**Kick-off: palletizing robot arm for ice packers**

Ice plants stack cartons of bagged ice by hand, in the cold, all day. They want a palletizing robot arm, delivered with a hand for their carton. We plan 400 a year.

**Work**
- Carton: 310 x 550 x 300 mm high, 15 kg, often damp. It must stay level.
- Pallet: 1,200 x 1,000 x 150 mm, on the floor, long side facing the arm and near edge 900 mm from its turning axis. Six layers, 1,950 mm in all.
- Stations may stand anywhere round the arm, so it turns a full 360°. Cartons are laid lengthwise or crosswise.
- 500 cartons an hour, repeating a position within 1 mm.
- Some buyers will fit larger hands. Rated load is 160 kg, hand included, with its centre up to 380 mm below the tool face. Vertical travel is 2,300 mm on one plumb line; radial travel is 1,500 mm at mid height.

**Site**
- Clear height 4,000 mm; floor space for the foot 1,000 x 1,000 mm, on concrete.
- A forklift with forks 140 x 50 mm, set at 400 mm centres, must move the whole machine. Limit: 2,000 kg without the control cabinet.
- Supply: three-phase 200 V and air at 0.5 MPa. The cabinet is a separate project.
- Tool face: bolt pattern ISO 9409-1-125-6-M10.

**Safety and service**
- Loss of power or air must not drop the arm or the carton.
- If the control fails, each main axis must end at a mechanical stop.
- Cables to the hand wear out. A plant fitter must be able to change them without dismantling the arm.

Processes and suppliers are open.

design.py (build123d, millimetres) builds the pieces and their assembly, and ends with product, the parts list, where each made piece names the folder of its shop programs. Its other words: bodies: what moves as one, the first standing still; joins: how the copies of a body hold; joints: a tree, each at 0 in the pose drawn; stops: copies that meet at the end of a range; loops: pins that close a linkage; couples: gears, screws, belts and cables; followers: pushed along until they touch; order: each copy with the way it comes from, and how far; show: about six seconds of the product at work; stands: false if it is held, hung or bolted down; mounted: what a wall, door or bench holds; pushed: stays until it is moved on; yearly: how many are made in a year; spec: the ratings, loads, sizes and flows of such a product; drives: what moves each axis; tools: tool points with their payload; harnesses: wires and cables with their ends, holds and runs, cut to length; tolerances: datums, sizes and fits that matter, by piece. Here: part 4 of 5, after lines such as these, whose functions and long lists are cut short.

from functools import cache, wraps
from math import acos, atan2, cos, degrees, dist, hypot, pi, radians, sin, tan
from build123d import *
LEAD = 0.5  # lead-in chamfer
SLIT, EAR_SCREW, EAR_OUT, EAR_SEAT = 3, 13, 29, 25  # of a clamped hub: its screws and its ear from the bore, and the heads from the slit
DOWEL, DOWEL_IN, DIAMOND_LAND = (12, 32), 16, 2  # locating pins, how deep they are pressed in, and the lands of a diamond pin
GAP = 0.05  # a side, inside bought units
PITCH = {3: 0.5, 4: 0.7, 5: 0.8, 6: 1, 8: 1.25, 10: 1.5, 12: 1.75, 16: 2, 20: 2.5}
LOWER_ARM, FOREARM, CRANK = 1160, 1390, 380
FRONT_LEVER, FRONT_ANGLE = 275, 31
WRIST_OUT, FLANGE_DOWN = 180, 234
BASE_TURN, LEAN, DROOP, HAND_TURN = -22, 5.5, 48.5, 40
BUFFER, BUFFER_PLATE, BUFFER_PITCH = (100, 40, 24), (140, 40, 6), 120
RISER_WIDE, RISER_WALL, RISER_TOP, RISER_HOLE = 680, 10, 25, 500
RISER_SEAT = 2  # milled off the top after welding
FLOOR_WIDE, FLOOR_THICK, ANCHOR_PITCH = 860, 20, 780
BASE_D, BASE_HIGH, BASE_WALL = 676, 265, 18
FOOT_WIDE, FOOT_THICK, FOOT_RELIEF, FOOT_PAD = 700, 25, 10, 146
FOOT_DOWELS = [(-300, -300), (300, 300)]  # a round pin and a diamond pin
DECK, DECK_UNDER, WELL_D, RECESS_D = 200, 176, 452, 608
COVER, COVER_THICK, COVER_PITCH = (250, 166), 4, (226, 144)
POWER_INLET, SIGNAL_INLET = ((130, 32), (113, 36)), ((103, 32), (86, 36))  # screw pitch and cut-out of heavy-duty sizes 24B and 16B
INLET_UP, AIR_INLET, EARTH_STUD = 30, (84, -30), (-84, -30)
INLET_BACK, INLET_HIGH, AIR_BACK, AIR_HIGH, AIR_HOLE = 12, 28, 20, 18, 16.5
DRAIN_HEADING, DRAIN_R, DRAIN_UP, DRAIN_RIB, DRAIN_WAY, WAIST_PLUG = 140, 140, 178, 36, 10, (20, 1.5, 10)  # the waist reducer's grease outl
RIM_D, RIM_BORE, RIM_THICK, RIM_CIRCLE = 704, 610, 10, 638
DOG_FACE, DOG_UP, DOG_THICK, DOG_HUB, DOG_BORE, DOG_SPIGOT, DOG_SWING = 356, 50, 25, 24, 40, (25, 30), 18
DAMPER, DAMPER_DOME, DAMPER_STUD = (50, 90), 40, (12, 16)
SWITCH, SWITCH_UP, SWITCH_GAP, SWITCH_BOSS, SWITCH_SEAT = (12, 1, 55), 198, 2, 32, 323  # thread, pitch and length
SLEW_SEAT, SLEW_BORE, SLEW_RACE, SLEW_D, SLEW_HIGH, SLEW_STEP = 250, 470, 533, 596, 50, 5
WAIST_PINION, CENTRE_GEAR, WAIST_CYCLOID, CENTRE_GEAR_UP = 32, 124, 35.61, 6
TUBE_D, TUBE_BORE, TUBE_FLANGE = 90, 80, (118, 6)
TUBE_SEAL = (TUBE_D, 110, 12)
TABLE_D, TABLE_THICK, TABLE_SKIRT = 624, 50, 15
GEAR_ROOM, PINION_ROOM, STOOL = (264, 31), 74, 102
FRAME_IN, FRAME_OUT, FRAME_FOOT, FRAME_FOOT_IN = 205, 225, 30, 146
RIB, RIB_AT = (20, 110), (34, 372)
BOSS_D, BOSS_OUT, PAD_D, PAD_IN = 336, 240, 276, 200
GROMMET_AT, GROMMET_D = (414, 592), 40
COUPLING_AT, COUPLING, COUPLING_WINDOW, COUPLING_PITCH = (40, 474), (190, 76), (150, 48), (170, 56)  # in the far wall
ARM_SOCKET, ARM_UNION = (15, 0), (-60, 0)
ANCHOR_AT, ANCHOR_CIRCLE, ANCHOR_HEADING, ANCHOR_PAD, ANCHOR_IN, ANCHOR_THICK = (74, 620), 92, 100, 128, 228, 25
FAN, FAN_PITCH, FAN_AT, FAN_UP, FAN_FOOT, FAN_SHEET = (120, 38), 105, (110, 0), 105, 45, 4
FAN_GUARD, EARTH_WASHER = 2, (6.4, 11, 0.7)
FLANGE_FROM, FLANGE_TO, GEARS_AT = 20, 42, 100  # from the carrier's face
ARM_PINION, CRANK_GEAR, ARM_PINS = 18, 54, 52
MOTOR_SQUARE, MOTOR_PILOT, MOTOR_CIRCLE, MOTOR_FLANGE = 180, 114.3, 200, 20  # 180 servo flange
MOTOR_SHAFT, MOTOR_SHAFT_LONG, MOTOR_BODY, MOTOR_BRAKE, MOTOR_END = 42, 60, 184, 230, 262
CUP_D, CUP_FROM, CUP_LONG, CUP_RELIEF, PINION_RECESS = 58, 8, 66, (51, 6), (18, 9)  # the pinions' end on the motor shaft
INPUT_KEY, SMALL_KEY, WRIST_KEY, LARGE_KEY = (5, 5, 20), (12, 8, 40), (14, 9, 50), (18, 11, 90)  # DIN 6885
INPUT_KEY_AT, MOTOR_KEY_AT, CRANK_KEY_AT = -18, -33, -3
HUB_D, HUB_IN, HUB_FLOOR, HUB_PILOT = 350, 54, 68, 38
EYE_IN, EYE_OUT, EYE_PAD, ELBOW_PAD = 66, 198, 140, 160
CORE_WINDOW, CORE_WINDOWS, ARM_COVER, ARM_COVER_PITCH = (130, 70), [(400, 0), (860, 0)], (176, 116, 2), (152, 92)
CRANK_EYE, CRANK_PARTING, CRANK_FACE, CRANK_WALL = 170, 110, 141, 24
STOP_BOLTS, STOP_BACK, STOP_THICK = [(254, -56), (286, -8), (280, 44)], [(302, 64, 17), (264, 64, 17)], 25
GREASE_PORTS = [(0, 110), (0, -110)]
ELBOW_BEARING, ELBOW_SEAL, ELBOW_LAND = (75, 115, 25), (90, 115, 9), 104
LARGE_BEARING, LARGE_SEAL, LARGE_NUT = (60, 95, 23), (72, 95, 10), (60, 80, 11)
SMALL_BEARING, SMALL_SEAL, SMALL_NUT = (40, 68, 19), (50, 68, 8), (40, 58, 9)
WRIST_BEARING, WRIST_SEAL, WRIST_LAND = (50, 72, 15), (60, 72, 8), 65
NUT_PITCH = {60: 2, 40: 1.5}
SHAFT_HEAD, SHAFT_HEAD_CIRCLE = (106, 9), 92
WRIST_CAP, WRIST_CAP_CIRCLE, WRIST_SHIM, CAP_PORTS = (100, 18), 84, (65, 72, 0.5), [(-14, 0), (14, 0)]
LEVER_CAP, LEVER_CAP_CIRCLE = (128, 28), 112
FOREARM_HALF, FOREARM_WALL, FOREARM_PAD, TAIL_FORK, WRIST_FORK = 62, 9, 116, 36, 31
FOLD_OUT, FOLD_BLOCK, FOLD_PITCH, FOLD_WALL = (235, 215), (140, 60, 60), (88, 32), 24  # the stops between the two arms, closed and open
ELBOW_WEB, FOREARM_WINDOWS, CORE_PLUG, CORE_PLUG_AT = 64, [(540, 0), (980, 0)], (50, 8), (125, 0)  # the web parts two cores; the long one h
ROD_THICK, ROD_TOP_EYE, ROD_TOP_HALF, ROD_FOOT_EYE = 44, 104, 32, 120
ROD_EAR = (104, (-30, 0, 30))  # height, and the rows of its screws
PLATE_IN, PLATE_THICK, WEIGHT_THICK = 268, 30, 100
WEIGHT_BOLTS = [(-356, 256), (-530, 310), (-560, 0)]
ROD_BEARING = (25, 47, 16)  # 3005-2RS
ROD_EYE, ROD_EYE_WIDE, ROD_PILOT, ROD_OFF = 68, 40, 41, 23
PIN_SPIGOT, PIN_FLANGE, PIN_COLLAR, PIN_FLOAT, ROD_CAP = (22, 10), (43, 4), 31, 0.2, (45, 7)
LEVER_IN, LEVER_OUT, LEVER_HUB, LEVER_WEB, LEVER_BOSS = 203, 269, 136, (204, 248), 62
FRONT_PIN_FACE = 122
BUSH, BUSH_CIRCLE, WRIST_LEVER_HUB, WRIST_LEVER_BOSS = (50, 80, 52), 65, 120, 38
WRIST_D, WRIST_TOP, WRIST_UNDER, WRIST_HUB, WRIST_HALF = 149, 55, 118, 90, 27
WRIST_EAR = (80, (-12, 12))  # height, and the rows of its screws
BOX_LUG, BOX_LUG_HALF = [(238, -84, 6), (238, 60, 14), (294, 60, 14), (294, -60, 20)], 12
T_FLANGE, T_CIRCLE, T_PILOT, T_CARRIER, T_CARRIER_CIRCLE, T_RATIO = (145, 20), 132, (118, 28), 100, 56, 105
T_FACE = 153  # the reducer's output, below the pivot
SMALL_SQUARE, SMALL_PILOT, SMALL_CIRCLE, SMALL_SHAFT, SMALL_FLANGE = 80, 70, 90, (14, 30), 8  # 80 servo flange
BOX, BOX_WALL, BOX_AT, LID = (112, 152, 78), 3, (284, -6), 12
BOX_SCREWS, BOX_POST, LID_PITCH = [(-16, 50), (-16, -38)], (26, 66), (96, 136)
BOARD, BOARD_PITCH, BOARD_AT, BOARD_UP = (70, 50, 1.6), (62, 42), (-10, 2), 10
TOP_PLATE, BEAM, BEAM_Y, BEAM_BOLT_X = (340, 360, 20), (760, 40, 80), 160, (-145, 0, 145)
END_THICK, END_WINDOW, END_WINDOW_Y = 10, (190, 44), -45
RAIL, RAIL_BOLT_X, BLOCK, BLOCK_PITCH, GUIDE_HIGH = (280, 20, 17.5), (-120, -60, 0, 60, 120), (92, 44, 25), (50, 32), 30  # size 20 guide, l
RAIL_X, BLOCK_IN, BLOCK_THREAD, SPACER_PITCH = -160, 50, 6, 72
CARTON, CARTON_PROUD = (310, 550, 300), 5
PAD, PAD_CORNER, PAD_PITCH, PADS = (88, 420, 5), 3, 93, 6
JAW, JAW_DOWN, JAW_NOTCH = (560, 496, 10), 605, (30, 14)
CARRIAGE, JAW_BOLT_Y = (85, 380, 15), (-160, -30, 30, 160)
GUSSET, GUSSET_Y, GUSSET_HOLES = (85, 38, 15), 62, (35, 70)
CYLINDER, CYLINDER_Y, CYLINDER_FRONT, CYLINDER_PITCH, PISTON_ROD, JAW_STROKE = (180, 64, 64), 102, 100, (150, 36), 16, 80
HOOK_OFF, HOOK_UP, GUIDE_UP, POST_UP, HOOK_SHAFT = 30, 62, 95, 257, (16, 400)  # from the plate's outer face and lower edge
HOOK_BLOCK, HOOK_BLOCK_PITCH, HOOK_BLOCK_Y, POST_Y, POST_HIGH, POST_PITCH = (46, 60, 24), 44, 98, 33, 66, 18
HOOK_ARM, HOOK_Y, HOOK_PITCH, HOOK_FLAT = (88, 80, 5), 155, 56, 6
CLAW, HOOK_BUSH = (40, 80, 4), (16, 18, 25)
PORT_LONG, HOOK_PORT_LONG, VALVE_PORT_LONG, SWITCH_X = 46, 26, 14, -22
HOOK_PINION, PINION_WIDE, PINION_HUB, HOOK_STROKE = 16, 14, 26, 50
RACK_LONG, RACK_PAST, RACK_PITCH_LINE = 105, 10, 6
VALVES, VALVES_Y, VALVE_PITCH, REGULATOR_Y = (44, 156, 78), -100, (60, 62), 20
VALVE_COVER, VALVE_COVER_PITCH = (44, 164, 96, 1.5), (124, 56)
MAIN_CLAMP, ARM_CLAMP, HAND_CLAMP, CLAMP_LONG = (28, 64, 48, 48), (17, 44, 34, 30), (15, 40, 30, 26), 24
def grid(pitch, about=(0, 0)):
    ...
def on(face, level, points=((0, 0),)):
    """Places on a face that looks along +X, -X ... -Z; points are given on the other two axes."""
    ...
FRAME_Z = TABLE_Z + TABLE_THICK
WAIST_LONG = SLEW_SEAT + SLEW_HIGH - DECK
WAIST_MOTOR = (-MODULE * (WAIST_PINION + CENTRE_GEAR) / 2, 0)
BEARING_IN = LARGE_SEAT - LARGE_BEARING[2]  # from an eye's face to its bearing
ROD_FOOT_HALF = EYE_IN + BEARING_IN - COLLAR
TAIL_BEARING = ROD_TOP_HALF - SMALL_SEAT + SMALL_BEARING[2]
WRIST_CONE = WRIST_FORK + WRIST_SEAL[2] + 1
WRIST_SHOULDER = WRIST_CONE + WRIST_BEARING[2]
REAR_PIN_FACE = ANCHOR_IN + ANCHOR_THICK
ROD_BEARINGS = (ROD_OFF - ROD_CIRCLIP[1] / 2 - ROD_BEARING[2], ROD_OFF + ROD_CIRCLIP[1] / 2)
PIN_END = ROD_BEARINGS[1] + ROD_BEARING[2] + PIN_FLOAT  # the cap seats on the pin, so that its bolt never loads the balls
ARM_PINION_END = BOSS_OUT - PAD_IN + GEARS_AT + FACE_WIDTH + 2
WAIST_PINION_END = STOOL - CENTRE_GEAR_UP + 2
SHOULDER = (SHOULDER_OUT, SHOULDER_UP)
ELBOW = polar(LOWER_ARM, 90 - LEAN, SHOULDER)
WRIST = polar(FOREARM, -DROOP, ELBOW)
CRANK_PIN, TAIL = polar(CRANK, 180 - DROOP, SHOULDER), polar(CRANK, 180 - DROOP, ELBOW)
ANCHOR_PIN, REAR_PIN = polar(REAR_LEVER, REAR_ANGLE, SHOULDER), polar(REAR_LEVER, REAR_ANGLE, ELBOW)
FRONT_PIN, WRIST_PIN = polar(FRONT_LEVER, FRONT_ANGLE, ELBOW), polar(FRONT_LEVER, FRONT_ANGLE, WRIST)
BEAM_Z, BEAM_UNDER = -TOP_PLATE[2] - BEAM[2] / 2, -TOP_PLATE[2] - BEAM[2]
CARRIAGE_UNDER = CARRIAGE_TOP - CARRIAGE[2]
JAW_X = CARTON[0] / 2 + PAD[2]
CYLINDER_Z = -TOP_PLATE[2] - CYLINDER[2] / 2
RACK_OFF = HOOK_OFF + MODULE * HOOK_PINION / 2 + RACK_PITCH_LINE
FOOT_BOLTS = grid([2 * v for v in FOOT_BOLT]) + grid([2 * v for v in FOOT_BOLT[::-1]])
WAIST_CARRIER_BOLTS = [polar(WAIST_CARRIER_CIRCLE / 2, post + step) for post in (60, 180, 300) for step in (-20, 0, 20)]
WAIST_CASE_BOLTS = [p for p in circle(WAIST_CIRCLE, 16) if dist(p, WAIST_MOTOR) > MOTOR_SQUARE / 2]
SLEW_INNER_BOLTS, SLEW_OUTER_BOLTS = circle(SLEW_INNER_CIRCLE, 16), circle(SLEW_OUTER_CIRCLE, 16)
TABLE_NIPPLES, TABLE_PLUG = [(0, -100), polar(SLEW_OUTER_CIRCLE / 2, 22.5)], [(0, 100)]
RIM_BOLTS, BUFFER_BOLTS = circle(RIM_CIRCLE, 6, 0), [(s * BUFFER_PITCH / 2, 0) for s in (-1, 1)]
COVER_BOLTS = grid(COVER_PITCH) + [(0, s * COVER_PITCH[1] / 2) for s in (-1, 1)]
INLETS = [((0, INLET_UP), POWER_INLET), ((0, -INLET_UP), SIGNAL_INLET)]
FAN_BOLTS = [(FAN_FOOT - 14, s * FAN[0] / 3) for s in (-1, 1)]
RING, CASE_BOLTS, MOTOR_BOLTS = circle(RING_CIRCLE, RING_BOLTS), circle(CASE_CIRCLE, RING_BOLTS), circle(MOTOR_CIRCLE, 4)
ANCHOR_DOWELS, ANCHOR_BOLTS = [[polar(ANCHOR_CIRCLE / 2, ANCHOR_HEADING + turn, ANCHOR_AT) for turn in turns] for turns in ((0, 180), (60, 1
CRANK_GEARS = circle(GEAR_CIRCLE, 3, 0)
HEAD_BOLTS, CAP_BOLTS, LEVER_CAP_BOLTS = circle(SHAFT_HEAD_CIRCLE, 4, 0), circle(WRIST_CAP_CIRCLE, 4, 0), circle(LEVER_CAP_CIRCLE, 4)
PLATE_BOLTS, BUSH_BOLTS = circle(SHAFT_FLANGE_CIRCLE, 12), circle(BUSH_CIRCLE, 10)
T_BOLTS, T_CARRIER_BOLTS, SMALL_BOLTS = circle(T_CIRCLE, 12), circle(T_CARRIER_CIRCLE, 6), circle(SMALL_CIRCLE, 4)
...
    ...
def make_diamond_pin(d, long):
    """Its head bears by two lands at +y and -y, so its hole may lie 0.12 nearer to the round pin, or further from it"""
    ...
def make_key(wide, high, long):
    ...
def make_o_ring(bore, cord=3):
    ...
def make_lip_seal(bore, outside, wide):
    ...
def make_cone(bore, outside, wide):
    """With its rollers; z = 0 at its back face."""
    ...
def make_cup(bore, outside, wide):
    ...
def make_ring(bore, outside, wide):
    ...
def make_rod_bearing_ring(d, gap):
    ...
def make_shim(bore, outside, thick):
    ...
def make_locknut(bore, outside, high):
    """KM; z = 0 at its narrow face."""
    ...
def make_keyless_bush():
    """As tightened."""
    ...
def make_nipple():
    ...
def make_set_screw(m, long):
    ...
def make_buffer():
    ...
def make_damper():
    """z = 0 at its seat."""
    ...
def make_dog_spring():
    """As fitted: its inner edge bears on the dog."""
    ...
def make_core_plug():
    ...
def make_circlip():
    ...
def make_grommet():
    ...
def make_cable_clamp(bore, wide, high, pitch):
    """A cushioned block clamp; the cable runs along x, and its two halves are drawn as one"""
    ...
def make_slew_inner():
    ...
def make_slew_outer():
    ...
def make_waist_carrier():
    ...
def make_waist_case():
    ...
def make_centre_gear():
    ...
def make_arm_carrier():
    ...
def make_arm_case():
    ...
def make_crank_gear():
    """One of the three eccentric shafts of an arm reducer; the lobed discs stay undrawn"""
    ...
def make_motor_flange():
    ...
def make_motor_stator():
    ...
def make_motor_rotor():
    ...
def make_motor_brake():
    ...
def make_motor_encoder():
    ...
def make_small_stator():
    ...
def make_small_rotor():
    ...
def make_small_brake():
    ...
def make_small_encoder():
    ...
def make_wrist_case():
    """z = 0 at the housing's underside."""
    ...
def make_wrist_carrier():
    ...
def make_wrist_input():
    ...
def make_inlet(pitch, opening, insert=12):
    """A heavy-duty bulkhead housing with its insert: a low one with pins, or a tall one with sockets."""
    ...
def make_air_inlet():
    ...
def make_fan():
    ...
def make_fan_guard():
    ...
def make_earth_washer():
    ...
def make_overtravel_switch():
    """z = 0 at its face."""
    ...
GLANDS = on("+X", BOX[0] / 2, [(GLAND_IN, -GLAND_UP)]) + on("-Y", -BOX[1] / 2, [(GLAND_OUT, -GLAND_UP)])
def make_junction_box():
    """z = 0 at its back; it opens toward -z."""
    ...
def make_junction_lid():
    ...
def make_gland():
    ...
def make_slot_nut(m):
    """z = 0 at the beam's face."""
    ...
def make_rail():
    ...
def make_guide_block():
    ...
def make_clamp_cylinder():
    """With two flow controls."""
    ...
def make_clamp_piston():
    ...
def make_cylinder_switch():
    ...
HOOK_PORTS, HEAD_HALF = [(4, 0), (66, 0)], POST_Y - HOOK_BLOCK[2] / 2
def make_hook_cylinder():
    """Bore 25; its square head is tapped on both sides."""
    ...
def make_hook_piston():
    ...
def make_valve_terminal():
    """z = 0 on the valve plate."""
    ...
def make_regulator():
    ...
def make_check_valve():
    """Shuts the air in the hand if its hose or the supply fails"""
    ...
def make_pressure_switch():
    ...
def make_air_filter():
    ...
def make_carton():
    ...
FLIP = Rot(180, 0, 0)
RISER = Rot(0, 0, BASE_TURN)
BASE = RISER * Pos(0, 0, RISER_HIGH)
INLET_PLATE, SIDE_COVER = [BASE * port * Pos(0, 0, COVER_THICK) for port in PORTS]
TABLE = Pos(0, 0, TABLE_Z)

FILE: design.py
FRAME = Plane((0, 0, FRAME_Z), (-1, 0, 0), (0, 1, 0)).location


def axle(point, level=0, turn=0):
    """A place in the plane of swing, so far to the far side, and turned."""
    return FRAME * Pos(*point, level) * Rot(0, 0, turn)


def within(place, places):
    return [place * p for p in places]


def pair(place, z0, z1):
    """Two places on one axis that face each other."""
    return [place * Pos(0, 0, z0), place * Pos(0, 0, z1) * FLIP]


def purging(places, seal):
    """These seals turn their lips outward, so that spent grease gets out past them"""
    return [place * Pos(0, 0, seal[2]) * FLIP for place in places]


def in_line(place, level, points):
    """The places of two locating pins in a face, with x along the line between them."""
    (x0, y0), (x1, y1) = points
    return [place * Pos(*at, level - DOWEL_IN) * Rot(0, 0, degrees(atan2(y1 - y0, x1 - x0))) for at in points]


FRAME_PINS, FOOT_PINS = in_line(TABLE, TABLE_THICK, TABLE_DOWELS), in_line(BASE, 0, FOOT_DOWELS)
AT_ARM, AT_CRANK = axle(SHOULDER, 0, 90 - LEAN), axle(SHOULDER, 0, 180 - DROOP) * FLIP
AT_FOREARM, AT_DRIVE_ROD, AT_TAIL = axle(ELBOW, 0, -DROOP), axle(CRANK_PIN, 0, 90 - LEAN), axle(TAIL, 0, -DROOP)
AT_WRIST, AT_TIP, AT_LEVER = axle(WRIST), axle(WRIST, 0, -DROOP), axle(ELBOW)
AT_WRIST_LEVER = axle(WRIST, FRONT_PIN_FACE, FRONT_ANGLE)
AT_REAR_ROD, AT_FRONT_ROD = axle(ANCHOR_PIN, REAR_PIN_FACE + ROD_OFF, 90 - LEAN), axle(FRONT_PIN, FRONT_PIN_FACE - ROD_OFF, -DROOP)
HUBS, WALLS = [AT_ARM, AT_CRANK], [axle(SHOULDER), axle(SHOULDER) * FLIP]
CASES, CARRIERS = [[p * Pos(0, 0, PAD_IN) * FLIP for p in places] for places in (HUBS, WALLS)]
MOTORS = [TABLE * Pos(*WAIST_MOTOR, STOOL) * Rot(0, 0, -90)] + [wall * Pos(0, 0, BOSS_OUT) for wall in WALLS]
EYES = [AT_ARM * Pos(LOWER_ARM, 0), AT_CRANK * Pos(CRANK, 0)]
ELBOW_BEARINGS, CRANK_BEARINGS = [pair(eye, EYE_IN + BEARING_IN, EYE_OUT - BEARING_IN) for eye in EYES]
ELBOW_SEALS, CRANK_SEALS = [purging(pair(eye, EYE_IN + 1, EYE_OUT - 1), seal) for eye, seal in zip(EYES, (ELBOW_SEAL, LARGE_SEAL))]
LARGE_BEARINGS = CRANK_BEARINGS + pair(AT_LEVER, LEVER_IN + BEARING_IN, LEVER_OUT)
LARGE_SEALS = CRANK_SEALS + purging([axle(ELBOW, LEVER_IN + 1)], LARGE_SEAL)
SMALL_BEARINGS, WRIST_BEARINGS = pair(AT_TAIL, -TAIL_BEARING, TAIL_BEARING), pair(AT_TIP, WRIST_CONE, -WRIST_CONE)
WRIST_CAPS = pair(AT_TIP, FOREARM_HALF, -FOREARM_HALF)
SMALL_SEALS = purging(pair(AT_TAIL, -ROD_TOP_HALF, ROD_TOP_HALF), SMALL_SEAL) + [WRIST_CAPS[0] * Pos(0, 0, WRIST_CAP[1] - 1) * FLIP]
WRIST_SEALS = purging([AT_TIP * Pos(0, 0, WRIST_FORK)], WRIST_SEAL) + [AT_TIP * Pos(0, 0, -WRIST_FORK) * FLIP]
ROD_PINS = [axle(p, REAR_PIN_FACE) for p in (ANCHOR_PIN, REAR_PIN)] + [axle(p, FRONT_PIN_FACE) * FLIP for p in (FRONT_PIN, WRIST_PIN)]
ROD_RINGS = [pin * Pos(0, 0, z) for z in ROD_BEARINGS for pin in ROD_PINS]
T_CASE = AT_WRIST * UPRIGHT.location * Pos(0, 0, -WRIST_UNDER)
T_MOTOR = AT_WRIST * UPRIGHT.location * Pos(0, 0, -WRIST_TOP) * Rot(0, 0, 180)
AT_BOX = AT_WRIST * Pos(*BOX_AT, -BOX_POST[1])
AT_BOARD = AT_BOX * Pos(*BOARD_AT, -BOARD_UP) * FLIP
AT_FAN = TABLE * Pos(*FAN_AT, TABLE_TOP) * on("+X", FAN_SHEET, [(0, FAN_UP)])[0]
AT_DOG, AT_SWITCH = BASE * DOG_PIVOT * Rot(0, 0, 180), BASE * on("+Y", SWITCH_FACE, [(0, SWITCH_UP)])[0]
AT_COUPLING, FOLD_BLOCKS = axle(COUPLING_AT, FRAME_OUT + COVER_THICK), within(AT_FOREARM, FOLD_SEATS)
BUFFERS = within(FRAME, FRAME_SEATS) + [block * seat for block in FOLD_BLOCKS for seat in BLOCK_SEATS]
ARM_COVERS = within(AT_ARM, on("+Z", EYE_OUT - 2, CORE_WINDOWS)) + within(AT_FOREARM, on("+Z", FOREARM_HALF - 2, FOREARM_WINDOWS))
SOCKETS = [(INLET_PLATE * Pos(*at), size) for at, size in INLETS] + [(AT_COUPLING * Pos(*ARM_SOCKET), SIGNAL_INLET)]
UNIONS = [INLET_PLATE * Pos(*AIR_INLET), AT_COUPLING * Pos(*ARM_UNION)]
HAND = Pos(-WRIST[0] - WRIST_OUT, 0, FRAME_Z + WRIST[1] - FLANGE_DOWN) * Rot(0, 0, HAND_TURN)
SIDES = [HAND, HAND * Rot(0, 0, 180)]
CARRIAGES = [side * Pos(JAW_X, 0, CARRIAGE_UNDER) for side in SIDES]
JAWS = [side * on("+X", JAW_X, [(0, -JAW_DOWN)])[0] for side in SIDES]
SPACERS, GUIDE_BLOCKS = [[side * Pos(JAW_X - BLOCK_IN, turn * s * BEAM_Y, BEAM_UNDER) for s in (-1, 1)] for side, turn in zip(SIDES, (1, -1))]
AT_CYLINDER = SIDES[1] * Pos(0, CYLINDER_Y, CYLINDER_Z)
CYLINDER_SWITCH = AT_CYLINDER * Pos(SWITCH_X, 0, -CYLINDER[2] / 2)
ENDS = within(HAND, on("+X", BEAM[0] / 2, [(0, BEAM_Z)]) + on("-X", -BEAM[0] / 2, [(0, BEAM_Z)]))
AT_VALVES = ENDS[1] * Pos(0, 0, END_THICK)
HOOKS = JAWS[1] * Pos(0, 0, JAW[2])  # the far plate is fixed and bare, and goes down 15 mm beside the last carton
HOOK_AXIS = HOOKS * on("+X", 0, [(HOOK_UP, HOOK_OFF)])[0]
HOOK_SEATS = [HOOK_AXIS * Pos(0, 0, s * HOOK_BLOCK_Y) for s in (-1, 1)]
RACK_GUIDE = HOOKS * on("-Y", GUIDE_UP, [(0, RACK_OFF)])[0]
POSTS = [HOOKS * on("+X", s * POST_Y, [(POST_UP, RACK_OFF)])[0] for s in (-1, 1)]
HOOK_CYLINDER = HOOKS * on("+X", 0, [(POST_UP, RACK_OFF)])[0] * Rot(0, 0, 180)
HOOK_ARMS = [HOOKS * Pos(s * HOOK_Y, HOOK_UP, HOOK_OFF + HOOK_FLAT) for s in (-1, 1)]
MAIN_CLAMPS = [BASE * BASE_CLAMP_SEAT, FRAME * on("-X", FRAME_CLAMP_X, [(RIB_AT[1], 0)])[0]]
ARM_CLAMPS = [axle(ANCHOR_CLAMP[0], REAR_PIN_FACE, ANCHOR_CLAMP[1]), axle(ELBOW, LEVER_OUT + LEVER_CAP[1], LEVER_CLAMP[1]), AT_WRIST * Pos(*WRIST_CLAMP[0], BOX_LUG_HALF) * Rot(0, 0, WRIST_CLAMP[1])]
HAND_CLAMPS = [HAND * Pos(*HAND_CLAMP_AT[0]) * Rot(0, 0, HAND_CLAMP_AT[1])]


def clamp_screws(clamps, size):
    return [c * p for c in clamps for p in on("+Z", size[2], clamp_bolts(size, (0, 0), 0))]


def each(places, face, level, points=((0, 0),)):
    return [place * p for place in places for p in on(face, level, points)]


# Cap screws of class 12.9 as thread, length, and the places of their heads; all are set with thread locker, which also seals through holes
SCREWS = {
    "Foot bolt": (20, 50, each([BASE], "+Z", FOOT_THICK, FOOT_BOLTS)),
    "Waist carrier bolt": (16, 50, each([BASE], "-Z", DECK_UNDER, WAIST_CARRIER_BOLTS)),
    "Waist bearing bolt": (12, 50, each([BASE], "+Z", SLEW_SEAT + SLEW_HIGH - SLEW_STEP - 13, SLEW_INNER_BOLTS)),
    "Turntable bolt": (12, 55, each([TABLE], "+Z", TABLE_TOP - 17, SLEW_OUTER_BOLTS + WAIST_CASE_BOLTS)),
    "Dog ring screw": (6, 20, each([BASE], "+Z", BASE_HIGH + RIM_THICK, RIM_BOLTS)),
    "Dog screw": (12, 90, each([AT_DOG], "+Z", DOG_BUSH)),
    "Base cover screw": (6, 12, each([INLET_PLATE, SIDE_COVER], "+Z", 0, COVER_BOLTS)),
    "Coupling screw": (6, 12, each([AT_COUPLING], "+Z", 0, grid(COUPLING_PITCH))),
    "Inlet screw": (4, 10, [p for place, (pitch, _) in SOCKETS for p in each([place], "+Z", 5, grid(pitch))]),
    "Earth screw": (6, 20, each([INLET_PLATE], "+Z", 0, [EARTH_STUD])),
    "Frame bolt": (16, 50, each([FRAME], "+Y", FRAME_FOOT, FRAME_BOLTS)),
    "Bracket screw": (6, 16, each([TABLE], "+Z", TABLE_TOP + COVER_THICK, moved(FAN_BOLTS, FAN_AT))),
    "Fan screw": (4, 45, each([AT_FAN], "+Z", FAN[1] + FAN_GUARD, grid((FAN_PITCH, FAN_PITCH)))),
    "Hub bolt": (12, 40, each(CASES, "-Z", FLANGE_FROM, CASE_BOLTS)),
    "Ring bolt": (12, 60, each(WALLS, "+Z", BOSS_OUT, RING)),
    "Motor bolt": (12, 40, each(MOTORS, "+Z", MOTOR_FLANGE, MOTOR_BOLTS)),
    "Waist pinion screw": (8, 45, each(MOTORS[:1], "-Z", PINION_RECESS[1] - WAIST_PINION_END)),
    "Arm pinion screw": (8, 110, each(MOTORS[1:], "-Z", PINION_RECESS[1] - ARM_PINION_END)),
    "Arm cover screw": (5, 10, each(ARM_COVERS, "+Z", ARM_COVER[2], grid(ARM_COVER_PITCH))),
    "Stop bolt": (12, 45, each([AT_CRANK], "+Z", CRANK_FACE + STOP_THICK, STOP_BOLTS)),
    "Anchor bolt": (12, 35, each([FRAME], "+Z", REAR_PIN_FACE - 13, ANCHOR_BOLTS)),
    "Buffer bolt": (8, 20, each(BUFFERS, "+Z", BUFFER_PLATE[2], BUFFER_BOLTS)),
    "Fold block bolt": (12, 80, each(FOLD_BLOCKS, "+Z", FOLD_BLOCK[2], grid(FOLD_PITCH))),
    "Shaft screw": (8, 20, each([AT_FOREARM, AT_TAIL], "-Z", -FOREARM_HALF - SHAFT_HEAD[1], HEAD_BOLTS)),
    "Wrist cap screw": (6, 25, each(WRIST_CAPS, "+Z", WRIST_CAP[1] - 5, CAP_BOLTS)),
    "Lever cap screw": (6, 30, each([AT_LEVER], "+Z", LEVER_OUT + LEVER_CAP[1] - 7, LEVER_CAP_BOLTS)),
    "Rod clamp bolt": (12, 50, each([AT_DRIVE_ROD], "-Y", -EAR_SEAT, ear_screws(LARGE_BEARING[0], ROD_EAR[1]))),
    "Wrist clamp bolt": (12, 50, each([AT_WRIST], "-Y", -EAR_SEAT, ear_screws(WRIST_BEARING[0], WRIST_EAR[1]))),
    "Plate bolt": (12, 50, each([AT_DRIVE_ROD], "-Z", -PLATE_IN - PLATE_THICK, PLATE_BOLTS)),
    "Weight bolt": (20, 130, each([AT_DRIVE_ROD], "-Z", -PLATE_IN - PLATE_THICK - WEIGHT_THICK, WEIGHT_BOLTS)),
    "Rod pin bolt": (12, 75, each(ROD_PINS, "+Z", PIN_END + ROD_CAP[1])),
    "Friction joint bolt": (8, 45, each([AT_WRIST_LEVER], "+Z", BUSH[2], BUSH_BOLTS)),
    "Wrist reducer screw": (6, 30, each([T_CASE], "-Z", -T_FLANGE[1], T_BOLTS)),
    "Wrist motor screw": (6, 20, each([T_MOTOR], "+Z", SMALL_FLANGE, SMALL_BOLTS)),
    "Flange bolt": (10, 35, each([HAND], "-Z", FLANGE_DOWN - T_FACE - 20, T_CARRIER_BOLTS)),
    "Box screw": (6, 16, each([AT_BOX], "-Z", -BOX_WALL, BOX_SCREWS)),
    "Lid screw": (4, 16, each([AT_BOX], "-Z", 5 - BOX[2], grid(LID_PITCH))),
    "Board screw": (3, 8, each([AT_BOARD], "+Z", BOARD[2], grid(BOARD_PITCH))),
    "Main clamp screw": (6, 60, clamp_screws(MAIN_CLAMPS, MAIN_CLAMP)),
    "Arm clamp screw": (6, 45, clamp_screws(ARM_CLAMPS, ARM_CLAMP)),
    "Hand clamp screw": (6, 40, clamp_screws(HAND_CLAMPS, HAND_CLAMP)),
    "Hand bolt": (10, 35, each([HAND], "-Z", -TOP_PLATE[2], TOOL_BOLTS)),
    "Beam screw": (8, 20, each([HAND], "+Z", -11, BEAM_BOLTS)),
    "Rail screw": (5, 20, each([HAND], "-Z", BEAM_UNDER - RAIL[2] + 8.5, RAIL_BOLTS)),
    "End screw": (8, 30, each(ENDS, "+Z", END_THICK, END_BOLTS)),
    "Cylinder screw": (6, 25, each(SIDES[1:], "+Z", -7, CYLINDER_BOLTS)),
    "Switch screw": (3, 12, each([CYLINDER_SWITCH], "-Z", -7, [(0, 8)])),
    "Spacer screw": (8, 30, each(SPACERS, "-Z", 10 - GUIDE_HIGH, SPACER_BOLTS)),
    "Carriage screw": (5, 25, each(CARRIAGES[:1], "-Z", 0, BLOCK_BOLTS)),
    "Block screw": (5, 20, each(CARRIAGES[1:], "-Z", 0, BLOCK_BOLTS)),
    "Lug screw": (8, 30, each(CARRIAGES[1:], "-Z", 0, LUG_BOLTS)),
    "Gusset screw": (6, 25, each(CARRIAGES, "+Z", CARRIAGE[2], GUSSET_BOLTS)),
    "Piston screw": (10, 35, each([AT_CYLINDER], "+X", JAW_X)),
    "Jaw screw": (8, 25, each(JAWS, "+Z", JAW[2], JAW_BOLTS)),
    "Hook block screw": (6, 55, each([HOOKS], "+Z", HOOK_BLOCK[0], HOOK_BLOCK_BOLTS)),
    "Post screw": (6, 75, each([HOOKS], "+Z", POST_HIGH, POST_BOLTS)),
    "Head screw": (5, 30, [HOOK_CYLINDER * p for s, face in ((1, "+Z"), (-1, "-Z")) for p in on(face, s * (HEAD_HALF + HOOK_BLOCK[2]), HEAD_SCREWS)]),
    "Hook arm screw": (5, 12, each(HOOK_ARMS, "+Z", HOOK_ARM[2], HOOK_BOLTS)),
    "Claw screw": (5, 8, each(HOOK_ARMS, "+Z", HOOK_ARM[2] + CLAW[2], moved(HOOK_BOLTS, (0, CLAW_UP)))),
    "Valve screw": (5, 20, each(ENDS[1:], "-Z", 0, VALVE_BOLTS)),
    "Valve cover screw": (4, 10, each([AT_VALVES], "+Z", VALVES[0] + VALVE_COVER[3], grid(VALVE_COVER_PITCH, (VALVES_Y, 0)))),
}
NIPPLES = each([TABLE], "+Z", TABLE_TOP, TABLE_NIPPLES) + each(HUBS, "-Z", HUB_IN, GREASE_PORTS[:1]) + each([AT_WRIST], "+Y", -WRIST_TOP, WRIST_PORTS[:1]) + each(WRIST_CAPS[1:], "+Z", WRIST_CAP[1], CAP_PORTS[:1])
NIPPLES += [WRIST_CAPS[0] * CAP_NIPPLE, AT_ARM * ARM_NIPPLE, AT_CRANK * CRANK_NIPPLE, AT_LEVER * LEVER_NIPPLE, AT_DRIVE_ROD * ROD_NIPPLE]
PLUGS = each([TABLE], "+Z", TABLE_TOP, TABLE_PLUG) + each(HUBS, "-Z", HUB_IN, GREASE_PORTS[1:]) + each([AT_WRIST], "+Y", -WRIST_TOP, WRIST_PORTS[1:]) + each(WRIST_CAPS[1:], "+Z", WRIST_CAP[1], CAP_PORTS[1:]) + [HAND * TOOL_DRAIN]


def screws(name):
    m, long, places = SCREWS[name]
    return [place * make_screw(m, long) for place in places]


def key_in(d, key, z):
    return Pos(key_floor(d, key), 0, z) * make_key(*key)


if __name__ == "__main__":
    assembly = Compound(children=[
        RISER * make_floor_plate(),  # Floor plate-1
        *[RISER * Rot(0, 0, 90 * k) * on("-Y", RISER_WALL - RISER_WIDE / 2, [(0, FLOOR_THICK)])[0] * make_riser_wall() for k in range(4)],  # Riser wall
        BASE * Pos(0, 0, RISER_SEAT - RISER_TOP) * make_riser_top(),  # Riser top-1
        BASE * make_base(),  # Base-1
        BASE * PORTS[0] * make_connector_plate(),  # Connector plate-1
        BASE * PORTS[1] * make_base_cover(),  # Base cover-1
        SOCKETS[0][0] * make_inlet(*POWER_INLET),  # Power inlet-1
        SOCKETS[1][0] * make_inlet(*SIGNAL_INLET),  # Signal inlet-1
        SOCKETS[2][0] * make_inlet(*SIGNAL_INLET, INLET_HIGH - 1),  # Arm socket-1
        *[p * make_air_inlet() for p in UNIONS],  # Air inlet
        *[p * Pos(0, 0, -COVER_THICK) * FLIP * make_nut(16, 19, 5) for p in UNIONS],  # Air inlet nut
        INLET_PLATE * Pos(*EARTH_STUD, -COVER_THICK) * FLIP * make_earth_washer(),  # Earth washer-1
        INLET_PLATE * Pos(*EARTH_STUD, -COVER_THICK - EARTH_WASHER[2]) * FLIP * make_nut(6, 10, 5.2),  # Earth nut-1
        BASE * Pos(0, 0, BASE_HIGH) * make_dog_ring(),  # Dog ring-1
        AT_DOG * make_overtravel_dog(),  # Overtravel dog-1
        AT_DOG * Pos(0, 0, DOG_HUB) * make_dog_spring(),  # Dog spring-1

        AT_DOG * make_dog_bush(),  # Dog bush-1
        *[BASE * p * make_damper() for p in DAMPER_SEATS],  # Crash damper
        BASE * DRAIN * make_set_screw(*WAIST_PLUG[::2]),  # Waist drain plug-1
        BASE * Pos(*DRAIN_AT, DECK + 1.2) * make_o_ring(DRAIN_WAY + 4),  # Drain O-ring-1
        BASE * Pos(0, 0, SLEW_SEAT) * make_slew_inner(),  # Waist bearing inner ring-1
        TABLE * Pos(0, 0, -SLEW_HIGH) * make_slew_outer(),  # Waist bearing outer ring-1
        BASE * Pos(0, 0, DECK) * make_waist_carrier(),  # Waist reducer carrier-1
        TABLE * Pos(0, 0, -WAIST_LONG) * make_waist_case(),  # Waist reducer case-1
        TABLE * Pos(0, 0, -WAIST_LONG) * Rot(0, 0, 180 / CENTRE_GEAR) * make_centre_gear(),  # Centre gear-1
        BASE * Pos(0, 0, DECK) * make_cable_tube(),  # Cable tube-1
        BASE * Pos(0, 0, DECK + TUBE_FLANGE[1] + 1.2) * make_o_ring(102),  # Tube O-ring-1
        TABLE * Pos(0, 0, -1.2) * make_o_ring(392),  # Waist O-ring-1
        TABLE * Pos(0, 0, TABLE_TOP - 1) * FLIP * make_lip_seal(*TUBE_SEAL),  # Tube seal-1
        TABLE * make_turntable(),  # Turntable-1
        FRAME * make_turning_frame(),  # Turning frame-1
        *[p * make_dowel(*DOWEL) for p in FRAME_PINS[:1] + [axle(at, ANCHOR_IN - DOWEL_IN) for at in ANCHOR_DOWELS] + FOOT_PINS[:1]],  # Dowel
        *[p * make_diamond_pin(*DOWEL) for p in FRAME_PINS[1:] + FOOT_PINS[1:]],  # Diamond pin
        TABLE * Pos(*FAN_AT, TABLE_TOP) * make_fan_bracket(),  # Fan bracket-1
        AT_FAN * make_fan(),  # Fan-1
        AT_FAN * Pos(0, 0, FAN[1]) * make_fan_guard(),  # Fan guard-1
        axle(COUPLING_AT, FRAME_OUT) * make_coupling_plate(),  # Coupling plate-1
        AT_SWITCH * make_overtravel_switch(),  # Overtravel switch-1
        AT_SWITCH * Pos(0, 0, SWITCH_SEAT - SWITCH_FACE) * FLIP * make_nut(SWITCH[0], 17, 4),  # Switch nut-1
        *[p * make_motor_flange() for p in MOTORS],  # Motor flange
        *[p * make_motor_stator() for p in MOTORS],  # Motor stator
        *[p * make_motor_rotor() for p in MOTORS],  # Motor rotor
        *[p * make_motor_brake() for p in MOTORS],  # Motor brake
        *[p * make_motor_encoder() for p in MOTORS],  # Motor encoder
        *[p * Pos(0, 0, 1.2) * make_o_ring(125) for p in MOTORS],  # Motor O-ring
        *[p * key_in(MOTOR_SHAFT, SMALL_KEY, MOTOR_KEY_AT) for p in MOTORS],  # Pinion key
        MOTORS[0] * FLIP * make_waist_pinion(),  # Waist pinion-1
        *[p * FLIP * make_arm_pinion() for p in MOTORS[1:]],  # Arm pinion
        *[p * FLIP * make_motor_adapter() for p in MOTORS[1:]],  # Motor adapter
        *[p * make_arm_carrier() for p in CARRIERS],  # Arm reducer carrier
        *[p * make_arm_case() for p in CASES],  # Arm reducer case
        *[p * Pos(*at) * Rot(0, 0, 180 / CRANK_GEAR) * make_crank_gear() for p in CARRIERS for at in CRANK_GEARS],  # Reducer gear
        *[p * Pos(0, 0, 5) * make_o_ring(222) for p in CARRIERS],  # Adapter O-ring
        *[p * Pos(0, 0, 54) * make_o_ring(290) for p in CASES],  # Hub O-ring
        AT_ARM * make_lower_arm(),  # Lower arm-1
        *[p * make_arm_cover() for p in ARM_COVERS],  # Arm cover
        AT_CRANK * make_crank(),  # Crank-1
        AT_CRANK * Pos(0, 0, CRANK_FACE) * make_crank_stop(),  # Crank stop-1
        *[p * make_buffer() for p in BUFFERS],  # Buffer
        *[p * make_fold_block() for p in FOLD_BLOCKS],  # Fold block
        AT_FOREARM * make_forearm(),  # Forearm-1
        AT_FOREARM * Pos(*CORE_PLUG_AT, FOREARM_HALF - 2 - LEAD) * make_core_plug(),  # Core plug-1
        AT_FOREARM * make_elbow_shaft(),  # Elbow shaft-1
        AT_TAIL * make_tail_shaft(),  # Tail shaft-1
        AT_TAIL * Pos(0, 0, TAIL_BEARING) * make_tail_collar(),  # Tail collar-1
        AT_DRIVE_ROD * make_drive_rod(),  # Drive rod-1
        AT_DRIVE_ROD * make_crank_shaft(),  # Crank shaft-1
        AT_DRIVE_ROD * key_in(LARGE_BEARING[0], LARGE_KEY, CRANK_KEY_AT),  # Crank key-1
        AT_DRIVE_ROD * Pos(0, 0, -PLATE_IN - PLATE_THICK) * make_weight_plate(),  # Weight plate-1
        AT_DRIVE_ROD * Pos(0, 0, -PLATE_IN - PLATE_THICK - WEIGHT_THICK) * make_counterweight(),  # Counterweight-1
        axle(CRANK_PIN, -EYE_IN - BEARING_IN) * make_seal_collar(),  # Seal collar-1
        axle(ELBOW, FOREARM_HALF) * make_elbow_collar(),  # Elbow collar-1
        axle(ELBOW, EYE_OUT - BEARING_IN) * make_lever_collar(),  # Lever collar-1
        ELBOW_BEARINGS[0] * Pos(0, 0, ELBOW_BEARING[2]) * make_elbow_spacer(),  # Elbow spacer-1
        LARGE_BEARINGS[0] * Pos(0, 0, LARGE_BEARING[2]) * make_crank_spacer(),  # Crank spacer-1
        LARGE_BEARINGS[2] * Pos(0, 0, LARGE_BEARING[2]) * make_lever_spacer(),  # Lever spacer-1
        *[p * make_cone(*ELBOW_BEARING) for p in ELBOW_BEARINGS],  # Elbow bearing cone
        *[p * make_cup(*ELBOW_BEARING) for p in ELBOW_BEARINGS],  # Elbow bearing cup
        *[p * make_lip_seal(*ELBOW_SEAL) for p in ELBOW_SEALS],  # Elbow seal
        *[p * make_cone(*LARGE_BEARING) for p in LARGE_BEARINGS],  # Large bearing cone
        *[p * make_cup(*LARGE_BEARING) for p in LARGE_BEARINGS],  # Large bearing cup
        *[p * make_lip_seal(*LARGE_SEAL) for p in LARGE_SEALS],  # Large seal
        *[p * make_locknut(*LARGE_NUT) for p in (axle(ELBOW, LEVER_OUT), axle(CRANK_PIN, ROD_FOOT_HALF))],  # Large locknut
        *[p * make_cone(*SMALL_BEARING) for p in SMALL_BEARINGS],  # Small bearing cone
        *[p * make_cup(*SMALL_BEARING) for p in SMALL_BEARINGS],  # Small bearing cup
        *[p * make_lip_seal(*SMALL_SEAL) for p in SMALL_SEALS],  # Small seal
        axle(TAIL, FOREARM_HALF + 2) * make_locknut(*SMALL_NUT),  # Small locknut-1
        *[p * make_cone(*WRIST_BEARING) for p in WRIST_BEARINGS],  # Wrist bearing cone
        *[p * make_cup(*WRIST_BEARING) for p in WRIST_BEARINGS],  # Wrist bearing cup
        *[p * make_lip_seal(*WRIST_SEAL) for p in WRIST_SEALS],  # Wrist seal
        FRAME * Pos(0, 0, ANCHOR_IN) * make_rod_anchor(),  # Rod anchor-1
        AT_LEVER * make_elbow_lever(),  # Elbow lever-1
        AT_LEVER * Pos(0, 0, LEVER_OUT) * make_lever_cap(),  # Lever cap-1
        AT_REAR_ROD * make_rear_rod(),  # Rear rod-1
        AT_FRONT_ROD * make_rod_tube(),  # Rod tube-1
        *[p * make_rod_eye() for p in (AT_FRONT_ROD, AT_FRONT_ROD * Pos(FOREARM, 0) * Rot(0, 0, 180))],  # Rod eye
        *[p * make_rod_pin() for p in ROD_PINS],  # Rod pin
        *[p * Pos(0, 0, PIN_END) * make_rod_cap() for p in ROD_PINS],  # Rod cap
        *[p * make_rod_bearing_ring(ROD_BEARING[0], 0) for p in ROD_RINGS],  # Rod bearing inner ring
        *[p * make_rod_bearing_ring(ROD_BEARING[1], GAP) for p in ROD_RINGS],  # Rod bearing outer ring
        *[p * Pos(0, 0, ROD_OFF) * make_circlip() for p in ROD_PINS],  # Rod circlip
        AT_WRIST * FLIP * make_wrist_shaft(),  # Wrist shaft-1
        AT_WRIST * key_in(WRIST_BEARING[0], WRIST_KEY, 0),  # Wrist key-1
        *[p * make_wrist_collar() for p in pair(AT_WRIST, WRIST_HALF, -WRIST_HALF)],  # Wrist collar
        *[p * make_shim(*WRIST_SHIM) for p in pair(AT_TIP, WRIST_SHOULDER, -WRIST_SHOULDER)],  # Wrist shim
        WRIST_CAPS[0] * make_seal_cap(),  # Seal cap-1
        WRIST_CAPS[1] * make_wrist_cap(),  # Wrist cap-1
        AT_WRIST_LEVER * make_wrist_lever(),  # Wrist lever-1
        AT_WRIST_LEVER * make_keyless_bush(),  # Keyless bush-1
        AT_WRIST * make_wrist_housing(),  # Wrist housing-1
        T_CASE * make_wrist_case(),  # Wrist reducer case-1
        T_CASE * Pos(0, 0, 10) * make_o_ring(112),  # Wrist O-ring-1
        HAND * Pos(0, 0, FLANGE_DOWN - WRIST_UNDER) * make_wrist_carrier(),  # Wrist reducer carrier-1
        T_MOTOR * Pos(0, 0, WRIST_TOP - WRIST_UNDER) * make_wrist_input(),  # Wrist input gear-1
        T_MOTOR * key_in(SMALL_SHAFT[0], INPUT_KEY, INPUT_KEY_AT),  # Input key-1
        T_MOTOR * on("-X", -SMALL_SHAFT[0] / 2 - 6, [(0, INPUT_KEY_AT)])[0] * make_set_screw(5, 6),  # Input set screw-1
        T_MOTOR * make_small_stator(),  # Wrist motor stator-1
        T_MOTOR * make_small_rotor(),  # Wrist motor rotor-1
        T_MOTOR * make_small_brake(),  # Wrist motor brake-1
        T_MOTOR * make_small_encoder(),  # Wrist motor encoder-1
        T_MOTOR * Pos(0, 0, 0.8) * make_o_ring(74, 2),  # Wrist motor O-ring-1
        HAND * make_tool_flange(),  # Tool flange-1
        HAND * Pos(0, 0, FLANGE_DOWN - T_FACE + 0.8) * make_o_ring(35, 2),  # Flange O-ring-1
        HAND * Pos(*TOOL_DOWEL[0], -12) * make_dowel(10, 24),  # Tool dowel-1
        AT_BOX * make_junction_box(),  # Junction box-1
        AT_BOX * make_junction_lid(),  # Junction lid-1
        AT_BOARD * make_junction_board(),  # Junction board-1
        *[AT_BOX * p * make_gland() for p in GLANDS],  # Gland
        *[p * make_grommet() for p in pair(axle(GROMMET_AT), FRAME_IN, -FRAME_IN)],  # Grommet
        *[p * make_cable_clamp(*MAIN_CLAMP) for p in MAIN_CLAMPS],  # Main clamp
        *[p * make_cable_clamp(*ARM_CLAMP) for p in ARM_CLAMPS],  # Arm clamp
        *[p * make_cable_clamp(*HAND_CLAMP) for p in HAND_CLAMPS],  # Hand clamp
        *[p * make_nipple() for p in NIPPLES],  # Grease nipple
        *[p * make_set_screw(6, 8) for p in PLUGS],  # Drain plug
        HAND * make_hand_plate(),  # Hand plate-1
        *[HAND * Pos(0, s * BEAM_Y, BEAM_Z) * make_hand_beam() for s in (-1, 1)],  # Hand beam
        *[p * make_slot_nut(8) for p in each([HAND], "+Z", -TOP_PLATE[2], BEAM_BOLTS) + each(SPACERS, "-Z", 0, SPACER_BOLTS)],  # Beam nut
        *[p * make_slot_nut(5) for p in each([HAND], "-Z", BEAM_UNDER, RAIL_BOLTS)],  # Rail nut
        ENDS[0] * make_end_plate(),  # End plate-1
        ENDS[1] * make_valve_plate(),  # Valve plate-1
        AT_VALVES * make_valve_terminal(),  # Valve terminal-1
        AT_VALVES * make_regulator(),  # Regulator-1
        AT_VALVES * make_air_filter(),  # Air filter-1
        AT_VALVES * make_pressure_switch(),  # Pressure switch-1
        AT_VALVES * Pos(REGULATOR_Y, 0) * FLIP * make_check_valve(),  # Check valve-1
        AT_VALVES * Pos(VALVES_Y, 0, VALVES[0]) * make_valve_cover(),  # Valve cover-1
        *[HAND * Pos(RAIL_X, s * BEAM_Y, BEAM_UNDER) * make_rail() for s in (-1, 1)],  # Guide rail
        *[p * make_guide_block() for p in GUIDE_BLOCKS],  # Guide block
        *[p * FLIP * make_jaw_spacer() for p in SPACERS],  # Jaw spacer
        AT_CYLINDER * make_clamp_cylinder(),  # Clamp cylinder-1
        AT_CYLINDER * make_clamp_piston(),  # Clamp piston-1
        CYLINDER_SWITCH * make_cylinder_switch(),  # Cylinder switch-1
        *[p * make_carriage() for p in CARRIAGES],  # Carriage
        CARRIAGES[1] * Pos(0, CYLINDER_Y, CARRIAGE[2]) * make_cylinder_lug(),  # Cylinder lug-1
        *[p * Pos(0, s * GUSSET_Y) * Rot(90, 0, 0) * make_gusset() for p in CARRIAGES for s in (-1, 1)],  # Gusset
        JAWS[0] * make_clamp_plate(),  # Clamp plate-1
        JAWS[1] * make_clamp_plate(),  # Near clamp plate-1
        *[jaw * Pos((k - (PADS - 1) / 2) * PAD_PITCH, 0, -PAD[2]) * make_grip_pad() for jaw in JAWS for k in range(PADS)],  # Grip pad
        *[p * make_hook_block() for p in HOOK_SEATS],  # Hook block
        RACK_GUIDE * make_rack_guide(),  # Rack guide-1
        *[p * make_cylinder_post() for p in POSTS],  # Cylinder post
        *[p * Pos(0, 0, -HOOK_BUSH[2] / 2) * make_ring(*HOOK_BUSH) for p in HOOK_SEATS + [RACK_GUIDE]],  # Hook bush
        HOOKS * Pos(0, HOOK_UP, HOOK_OFF) * make_hook_shaft(),  # Hook shaft-1
        HOOK_AXIS * make_hook_pinion(),  # Hook pinion-1
        HOOKS * Pos(PINION_WIDE, HOOK_UP, HOOK_OFF - PINION_HUB / 2) * make_dowel(5, PINION_HUB),  # Cross pin-1
        HOOK_AXIS * Pos(-RACK_PAST, RACK_OFF - HOOK_OFF) * make_hook_rack(),  # Hook rack-1
        *[p * make_hook_arm() for p in HOOK_ARMS],  # Hook arm
        *[p * Pos(0, CLAW_TOP, HOOK_ARM[2]) * Rot(0, 0, 180) * make_hook_claw() for p in HOOK_ARMS],  # Hook claw
        HOOK_CYLINDER * make_hook_cylinder(),  # Hook cylinder-1
        HOOK_CYLINDER * make_hook_piston(),  # Hook piston-1
        HAND * Pos(0, 0, -JAW_DOWN - CARTON_PROUD) * make_carton(),  # Carton-1
        *screws("Foot bolt"),  # Foot bolt
        *screws("Waist carrier bolt"),  # Waist carrier bolt
        *screws("Waist bearing bolt"),  # Waist bearing bolt
        *screws("Turntable bolt"),  # Turntable bolt
        *screws("Dog ring screw"),  # Dog ring screw
        *screws("Dog screw"),  # Dog screw
        *screws("Base cover screw"),  # Base cover screw
        *screws("Coupling screw"),  # Coupling screw
        *screws("Inlet screw"),  # Inlet screw
        *screws("Earth screw"),  # Earth screw
        *screws("Frame bolt"),  # Frame bolt
        *screws("Bracket screw"),  # Bracket screw
        *screws("Fan screw"),  # Fan screw
        *screws("Hub bolt"),  # Hub bolt
        *screws("Ring bolt"),  # Ring bolt
        *screws("Motor bolt"),  # Motor bolt
        *screws("Waist pinion screw"),  # Waist pinion screw
        *screws("Arm pinion screw"),  # Arm pinion screw
        *screws("Arm cover screw"),  # Arm cover screw
        *screws("Stop bolt"),  # Stop bolt
        *screws("Anchor bolt"),  # Anchor bolt
        *screws("Buffer bolt"),  # Buffer bolt
        *screws("Fold block bolt"),  # Fold block bolt
        *screws("Shaft screw"),  # Shaft screw
        *screws("Wrist cap screw"),  # Wrist cap screw
        *screws("Lever cap screw"),  # Lever cap screw
        *screws("Rod clamp bolt"),  # Rod clamp bolt
        *screws("Wrist clamp bolt"),  # Wrist clamp bolt
        *screws("Plate bolt"),  # Plate bolt
        *screws("Weight bolt"),  # Weight bolt
        *screws("Rod pin bolt"),  # Rod pin bolt
        *screws("Friction joint bolt"),  # Friction joint bolt
        *screws("Wrist reducer screw"),  # Wrist reducer screw
        *screws("Wrist motor screw"),  # Wrist motor screw
        *screws("Flange bolt"),  # Flange bolt
        *screws("Box screw"),  # Box screw
        *screws("Lid screw"),  # Lid screw
        *screws("Board screw"),  # Board screw
        *screws("Main clamp screw"),  # Main clamp screw
        *screws("Arm clamp screw"),  # Arm clamp screw
        *screws("Hand clamp screw"),  # Hand clamp screw
        *screws("Hand bolt"),  # Hand bolt
        *screws("Beam screw"),  # Beam screw
        *screws("Rail screw"),  # Rail screw
        *screws("End screw"),  # End screw
        *screws("Cylinder screw"),  # Cylinder screw
        *screws("Switch screw"),  # Switch screw
        *screws("Spacer screw"),  # Spacer screw
        *screws("Carriage screw"),  # Carriage screw
        *screws("Block screw"),  # Block screw
        *screws("Lug screw"),  # Lug screw
        *screws("Gusset screw"),  # Gusset screw
        *screws("Piston screw"),  # Piston screw
        *screws("Jaw screw"),  # Jaw screw
        *screws("Hook block screw"),  # Hook block screw
        *screws("Post screw"),  # Post screw
        *screws("Head screw"),  # Head screw
        *screws("Hook arm screw"),  # Hook arm screw
        *screws("Claw screw"),  # Claw screw
        *screws("Valve screw"),  # Valve screw
        *screws("Valve cover screw"),  # Valve cover screw
    ])


# ---------------------------------------------------------------- product


def n(name, *numbers):
    return [f"{name}-{k}" for k in numbers or (1,)]


def run(name, last, first=1):
    return n(name, *range(first, last + 1))


def one(*names):
    return [f"{name}-1" for name in names]


def bolts(name, part=1, parts=1):
    """The copies of a screw, or one of several equal parts of them."""
    count = len(SCREWS[name][2]) // parts
    return run(name, count * part, count * (part - 1) + 1)


def all_bolts(*names):
    return [copy for name in names for copy in bolts(name)]


def point(place, *local):
    return [round(v, 3) for v in (place * Pos(*local or (0, 0, 0))).position]


def way(place, *local):
    return [round(v, 6) for v in (place * Pos(*local or (0, 0, 1))).position - place.position]


def made(material, finish, *names):
    return {name: {"folder": name.lower().replace(" ", "_"), "material": material, "finish": finish} for name in names}


def unit(name, finish, grams, material="steel", **more):
    return {"bought": name, "finish": finish, "material": material, "grams": grams, **more}


def threads(d, z0, z1, points=((0, 0),), pitch=None, male=False):
    return [{"male": male, "d": d, "pitch": pitch or PITCH[d], "from": [*p, z0], "to": [*p, z1]} for p in points]


WHITE, BLUE, BLACK, GREY = "#dcd9c8 paint", "#2d2f9c paint", "black paint", "#8d9fac plastic"
LARGE_MOTOR = "AC servo motor 200 V 34 A 5.5 kW, 35 Nm at 1500 rpm, 3000 rpm at most, 180 flange, with oil seal, 24 V brake and absolute encoder"
SMALL_MOTOR = "AC servo motor 200 V 400 W 1.27 Nm 5000 rpm, 80 flange, with oil seal, 24 V brake and absolute encoder"
WAIST_REDUCER, ARM_REDUCER, WRIST_REDUCER = "sealed hollow cycloidal reducer size 320, 35.61:1, component type without main bearings, with centre gear", "sealed cycloidal reducer size 450, 52 pins", "sealed cycloidal reducer size 20E, 105:1"
SLEW_BEARING = "double crossed-roller bearing 470x596x50"
LARGE_TAPER, SMALL_TAPER = "taper roller bearing 32012 60x95x23", "taper roller bearing 32008 40x68x19"
WRIST_TAPER = "taper roller bearing 32910 50x72x15"
ELBOW_TAPER, ROD_BALLS = "taper roller bearing 32015 75x115x25", "sealed double-row angular-contact ball bearing 3005-2RS 25x47x16"
GUIDE, ENCLOSURE = "linear guide size 20, rail 280 with a long block", "junction box IP65 152x112x78"
CLAMP_AIR, HOOK_AIR = "pneumatic cylinder 50x100 with flow controls", "pneumatic cylinder 25x50, direct mount, with flow controls"
VALVE_UNIT = "valve terminal 24 V 4 W, two bistable 5/2 valves, with filter, regulator and pressure switch"

PIECES = {
    **made("mild steel S235", WHITE, "Floor plate", "Riser wall", "Riser top", "Dog ring", "Weight plate", "Counterweight", "Rod anchor", "Crank stop", "Fold block", "Connector plate", "Base cover", "Fan bracket", "Coupling plate"),
    **made("structural steel S355", WHITE, "Rod tube", "Rod eye", "Overtravel dog"),
    **made("steel DC01", WHITE, "Arm cover"),
    **made("ductile iron", WHITE, "Base", "Turntable", "Turning frame", "Lower arm", "Crank", "Forearm", "Drive rod", "Wrist housing", "Wrist lever", "Elbow lever", "Rear rod"),
    **made("steel C45", WHITE, "Motor adapter", "Wrist cap", "Seal cap", "Lever cap"),
    **made("steel C45", "steel", "Cable tube", "Seal collar", "Tail collar", "Wrist collar", "Elbow collar", "Lever collar", "Elbow spacer", "Crank spacer", "Lever spacer"),
    **made("steel C45", "blackened steel", "Rod cap", "Dog bush"),
    **made("steel C45", "nickel", "Tool flange", "Hook pinion"),
    **made("alloy steel 42CrMo4", WHITE, "Elbow shaft", "Tail shaft", "Crank shaft"),
    **made("alloy steel 42CrMo4", "blackened steel", "Wrist shaft", "Rod pin"),
    **made("case-hardening steel 16MnCr5", "steel", "Waist pinion", "Arm pinion"),
    **made("FR4", "green", "Junction board"),
    **made("aluminium 6063-T6", "aluminium", "Hand beam", "Hook claw"),
    **made("aluminium 6061-T6", "aluminium", "Hand plate", "End plate", "Carriage", "Jaw spacer", "Cylinder lug", "Gusset", "Hook block", "Rack guide", "Cylinder post"),
    **made("aluminium 6061-T6", "#b4b4b0 paint", "Clamp plate"),
    "Near clamp plate": {"folder": "clamp_plate", "material": "aluminium 6061-T6", "finish": BLUE},
    **made("aluminium 6061-T6", BLUE, "Valve plate"),
    **made("aluminium 5052-H32", BLUE, "Valve cover"),
    **made("structural steel S355", BLUE, "Hook arm"),
    **made("stainless steel 304", "stainless steel", "Hook shaft", "Hook rack"),
    **made("rubber NBR", "black rubber", "Grip pad"),
    **{name: {"bought": f"ISO4762 M{m}x{long}", "finish": WHITE if name == "Weight bolt" else "blackened steel"} for name, (m, long, _) in SCREWS.items()},
    **{f"{name} O-ring": {"bought": f"ORING {size}"} for name, size in (("Tube", "102x3"), ("Waist", "392x3"), ("Motor", "125x3"), ("Adapter", "222x3"), ("Hub", "290x3"), ("Wrist", "112x3"), ("Wrist motor", "74x2"), ("Drain", "14x3"), ("Flange", "35x2"))},
    **{name: {"bought": f"ISO2338 {size}"} for name, size in (("Dowel", "12x32"), ("Tool dowel", "10x24"), ("Cross pin", "5x26"))},
    "Diamond pin": unit("diamond locating pin 12x32, hardened, shank m6, head e7", "steel", 22),
    "Earth nut": {"bought": "ISO4032 M6"},
    "Earth washer": unit("toothed lock washer DIN 6797 A 6.4", "zinc steel", 0.3),
    "Drain plug": {"bought": "ISO4026 M6x8"},
    "Input set screw": {"bought": "ISO4026 M5x6"},
    "Input key": unit("parallel key DIN 6885 5x5x20", "steel", 4),
    "Rod bearing inner ring": unit(ROD_BALLS, "steel", 35),
    "Rod bearing outer ring": unit(ROD_BALLS, "steel", 70),
    "Grease nipple": unit("grease nipple DIN 71412 M6x1", "zinc steel", 3, threads=threads(6, 0, -4, male=True)),
    "Pinion key": unit("parallel key DIN 6885 12x8x40", "steel", 28),
    "Wrist key": unit("parallel key DIN 6885 14x9x50", "steel", 46),
    "Crank key": unit("parallel key DIN 6885 18x11x90", "steel", 134),
    "Elbow bearing cone": unit(ELBOW_TAPER, "steel", 610),

    "Elbow bearing cup": unit(ELBOW_TAPER, "steel", 300),
    "Large bearing cone": unit(LARGE_TAPER, "steel", 400),
    "Large bearing cup": unit(LARGE_TAPER, "steel", 190),
    "Small bearing cone": unit(SMALL_TAPER, "steel", 180),
    "Small bearing cup": unit(SMALL_TAPER, "steel", 90),
    "Wrist bearing cone": unit(WRIST_TAPER, "steel", 125),
    "Wrist bearing cup": unit(WRIST_TAPER, "steel", 65),
    "Rod circlip": unit("internal circlip DIN 472 47x1.75", "blackened steel", 7, "spring steel", flexible=True),
    "Core plug": unit("cup plug DIN 443 50", WHITE, 35),
    "Waist drain plug": unit("taper screw plug DIN 906 M20x1.5", "zinc steel", 19, threads=threads(WAIST_PLUG[0], 0, -WAIST_PLUG[2], pitch=WAIST_PLUG[1], male=True)),
    "Dog spring": unit("disc spring DIN 2093 C 80, 80x41x2.25, 5.2 high when free", "blackened steel", 66, "spring steel"),
    "Crash damper": unit("one-shot crash damper 50x90, steel crush tube, 80 kN over 52 mm, 4.2 kJ, M12 stud", "zinc steel", 480, threads=threads(DAMPER_STUD[0], 0, -DAMPER_STUD[1], male=True)),
    "Large locknut": unit("self-locking shaft nut KM12 M60x2", "steel", 170, threads=threads(LARGE_NUT[0], 0, LARGE_NUT[2], pitch=NUT_PITCH[LARGE_NUT[0]])),
    "Small locknut": unit("self-locking shaft nut KM8 M40x1.5", "steel", 85, threads=threads(SMALL_NUT[0], 0, SMALL_NUT[2], pitch=NUT_PITCH[SMALL_NUT[0]])),
    "Wrist shim": unit("bearing shim ring 65x72x0.5", "steel", 3),
    "Elbow seal": unit("radial shaft seal 90x115x9", "black rubber", 55, "rubber NBR"),
    "Large seal": unit("radial shaft seal 72x95x10", "black rubber", 45, "rubber NBR"),
    "Small seal": unit("radial shaft seal 50x68x8", "black rubber", 20, "rubber NBR"),
    "Wrist seal": unit("radial shaft seal 60x72x8", "black rubber", 16, "rubber NBR"),
    "Tube seal": unit("radial shaft seal 90x110x12", "black rubber", 55, "rubber NBR"),
    "Keyless bush": unit("keyless locking bush 50x80", "steel", 1000, threads=threads(8, 22, 0, BUSH_BOLTS)),
    "Buffer": unit("urethane stop pad 100x40x18, 95 Shore A, bonded to a steel plate", "black plastic", 340),
    "Waist bearing inner ring": unit(SLEW_BEARING, "steel", 17000),
    "Waist bearing outer ring": unit(SLEW_BEARING, "steel", 18500, threads=threads(12, SLEW_HIGH, SLEW_HIGH - 24, SLEW_OUTER_BOLTS)),
    "Waist reducer carrier": unit(WAIST_REDUCER, "steel", 42000, threads=threads(16, 0, 32, WAIST_CARRIER_BOLTS)),
    "Waist reducer case": unit(WAIST_REDUCER, "blackened steel", 30000, threads=threads(12, WAIST_LONG, WAIST_LONG - 24, WAIST_CASE_BOLTS)),
    "Centre gear": unit(WAIST_REDUCER, "steel", 8000),
    "Arm reducer carrier": unit(ARM_REDUCER, "steel", 33000, threads=threads(12, 0, 25, RING)),
    "Arm reducer case": unit(ARM_REDUCER, "blackened steel", 13000),
    "Reducer gear": unit(ARM_REDUCER, "steel", 2000),
    "Motor flange": unit(LARGE_MOTOR, WHITE, 4300),
    "Motor stator": unit(LARGE_MOTOR, BLACK, 15000),
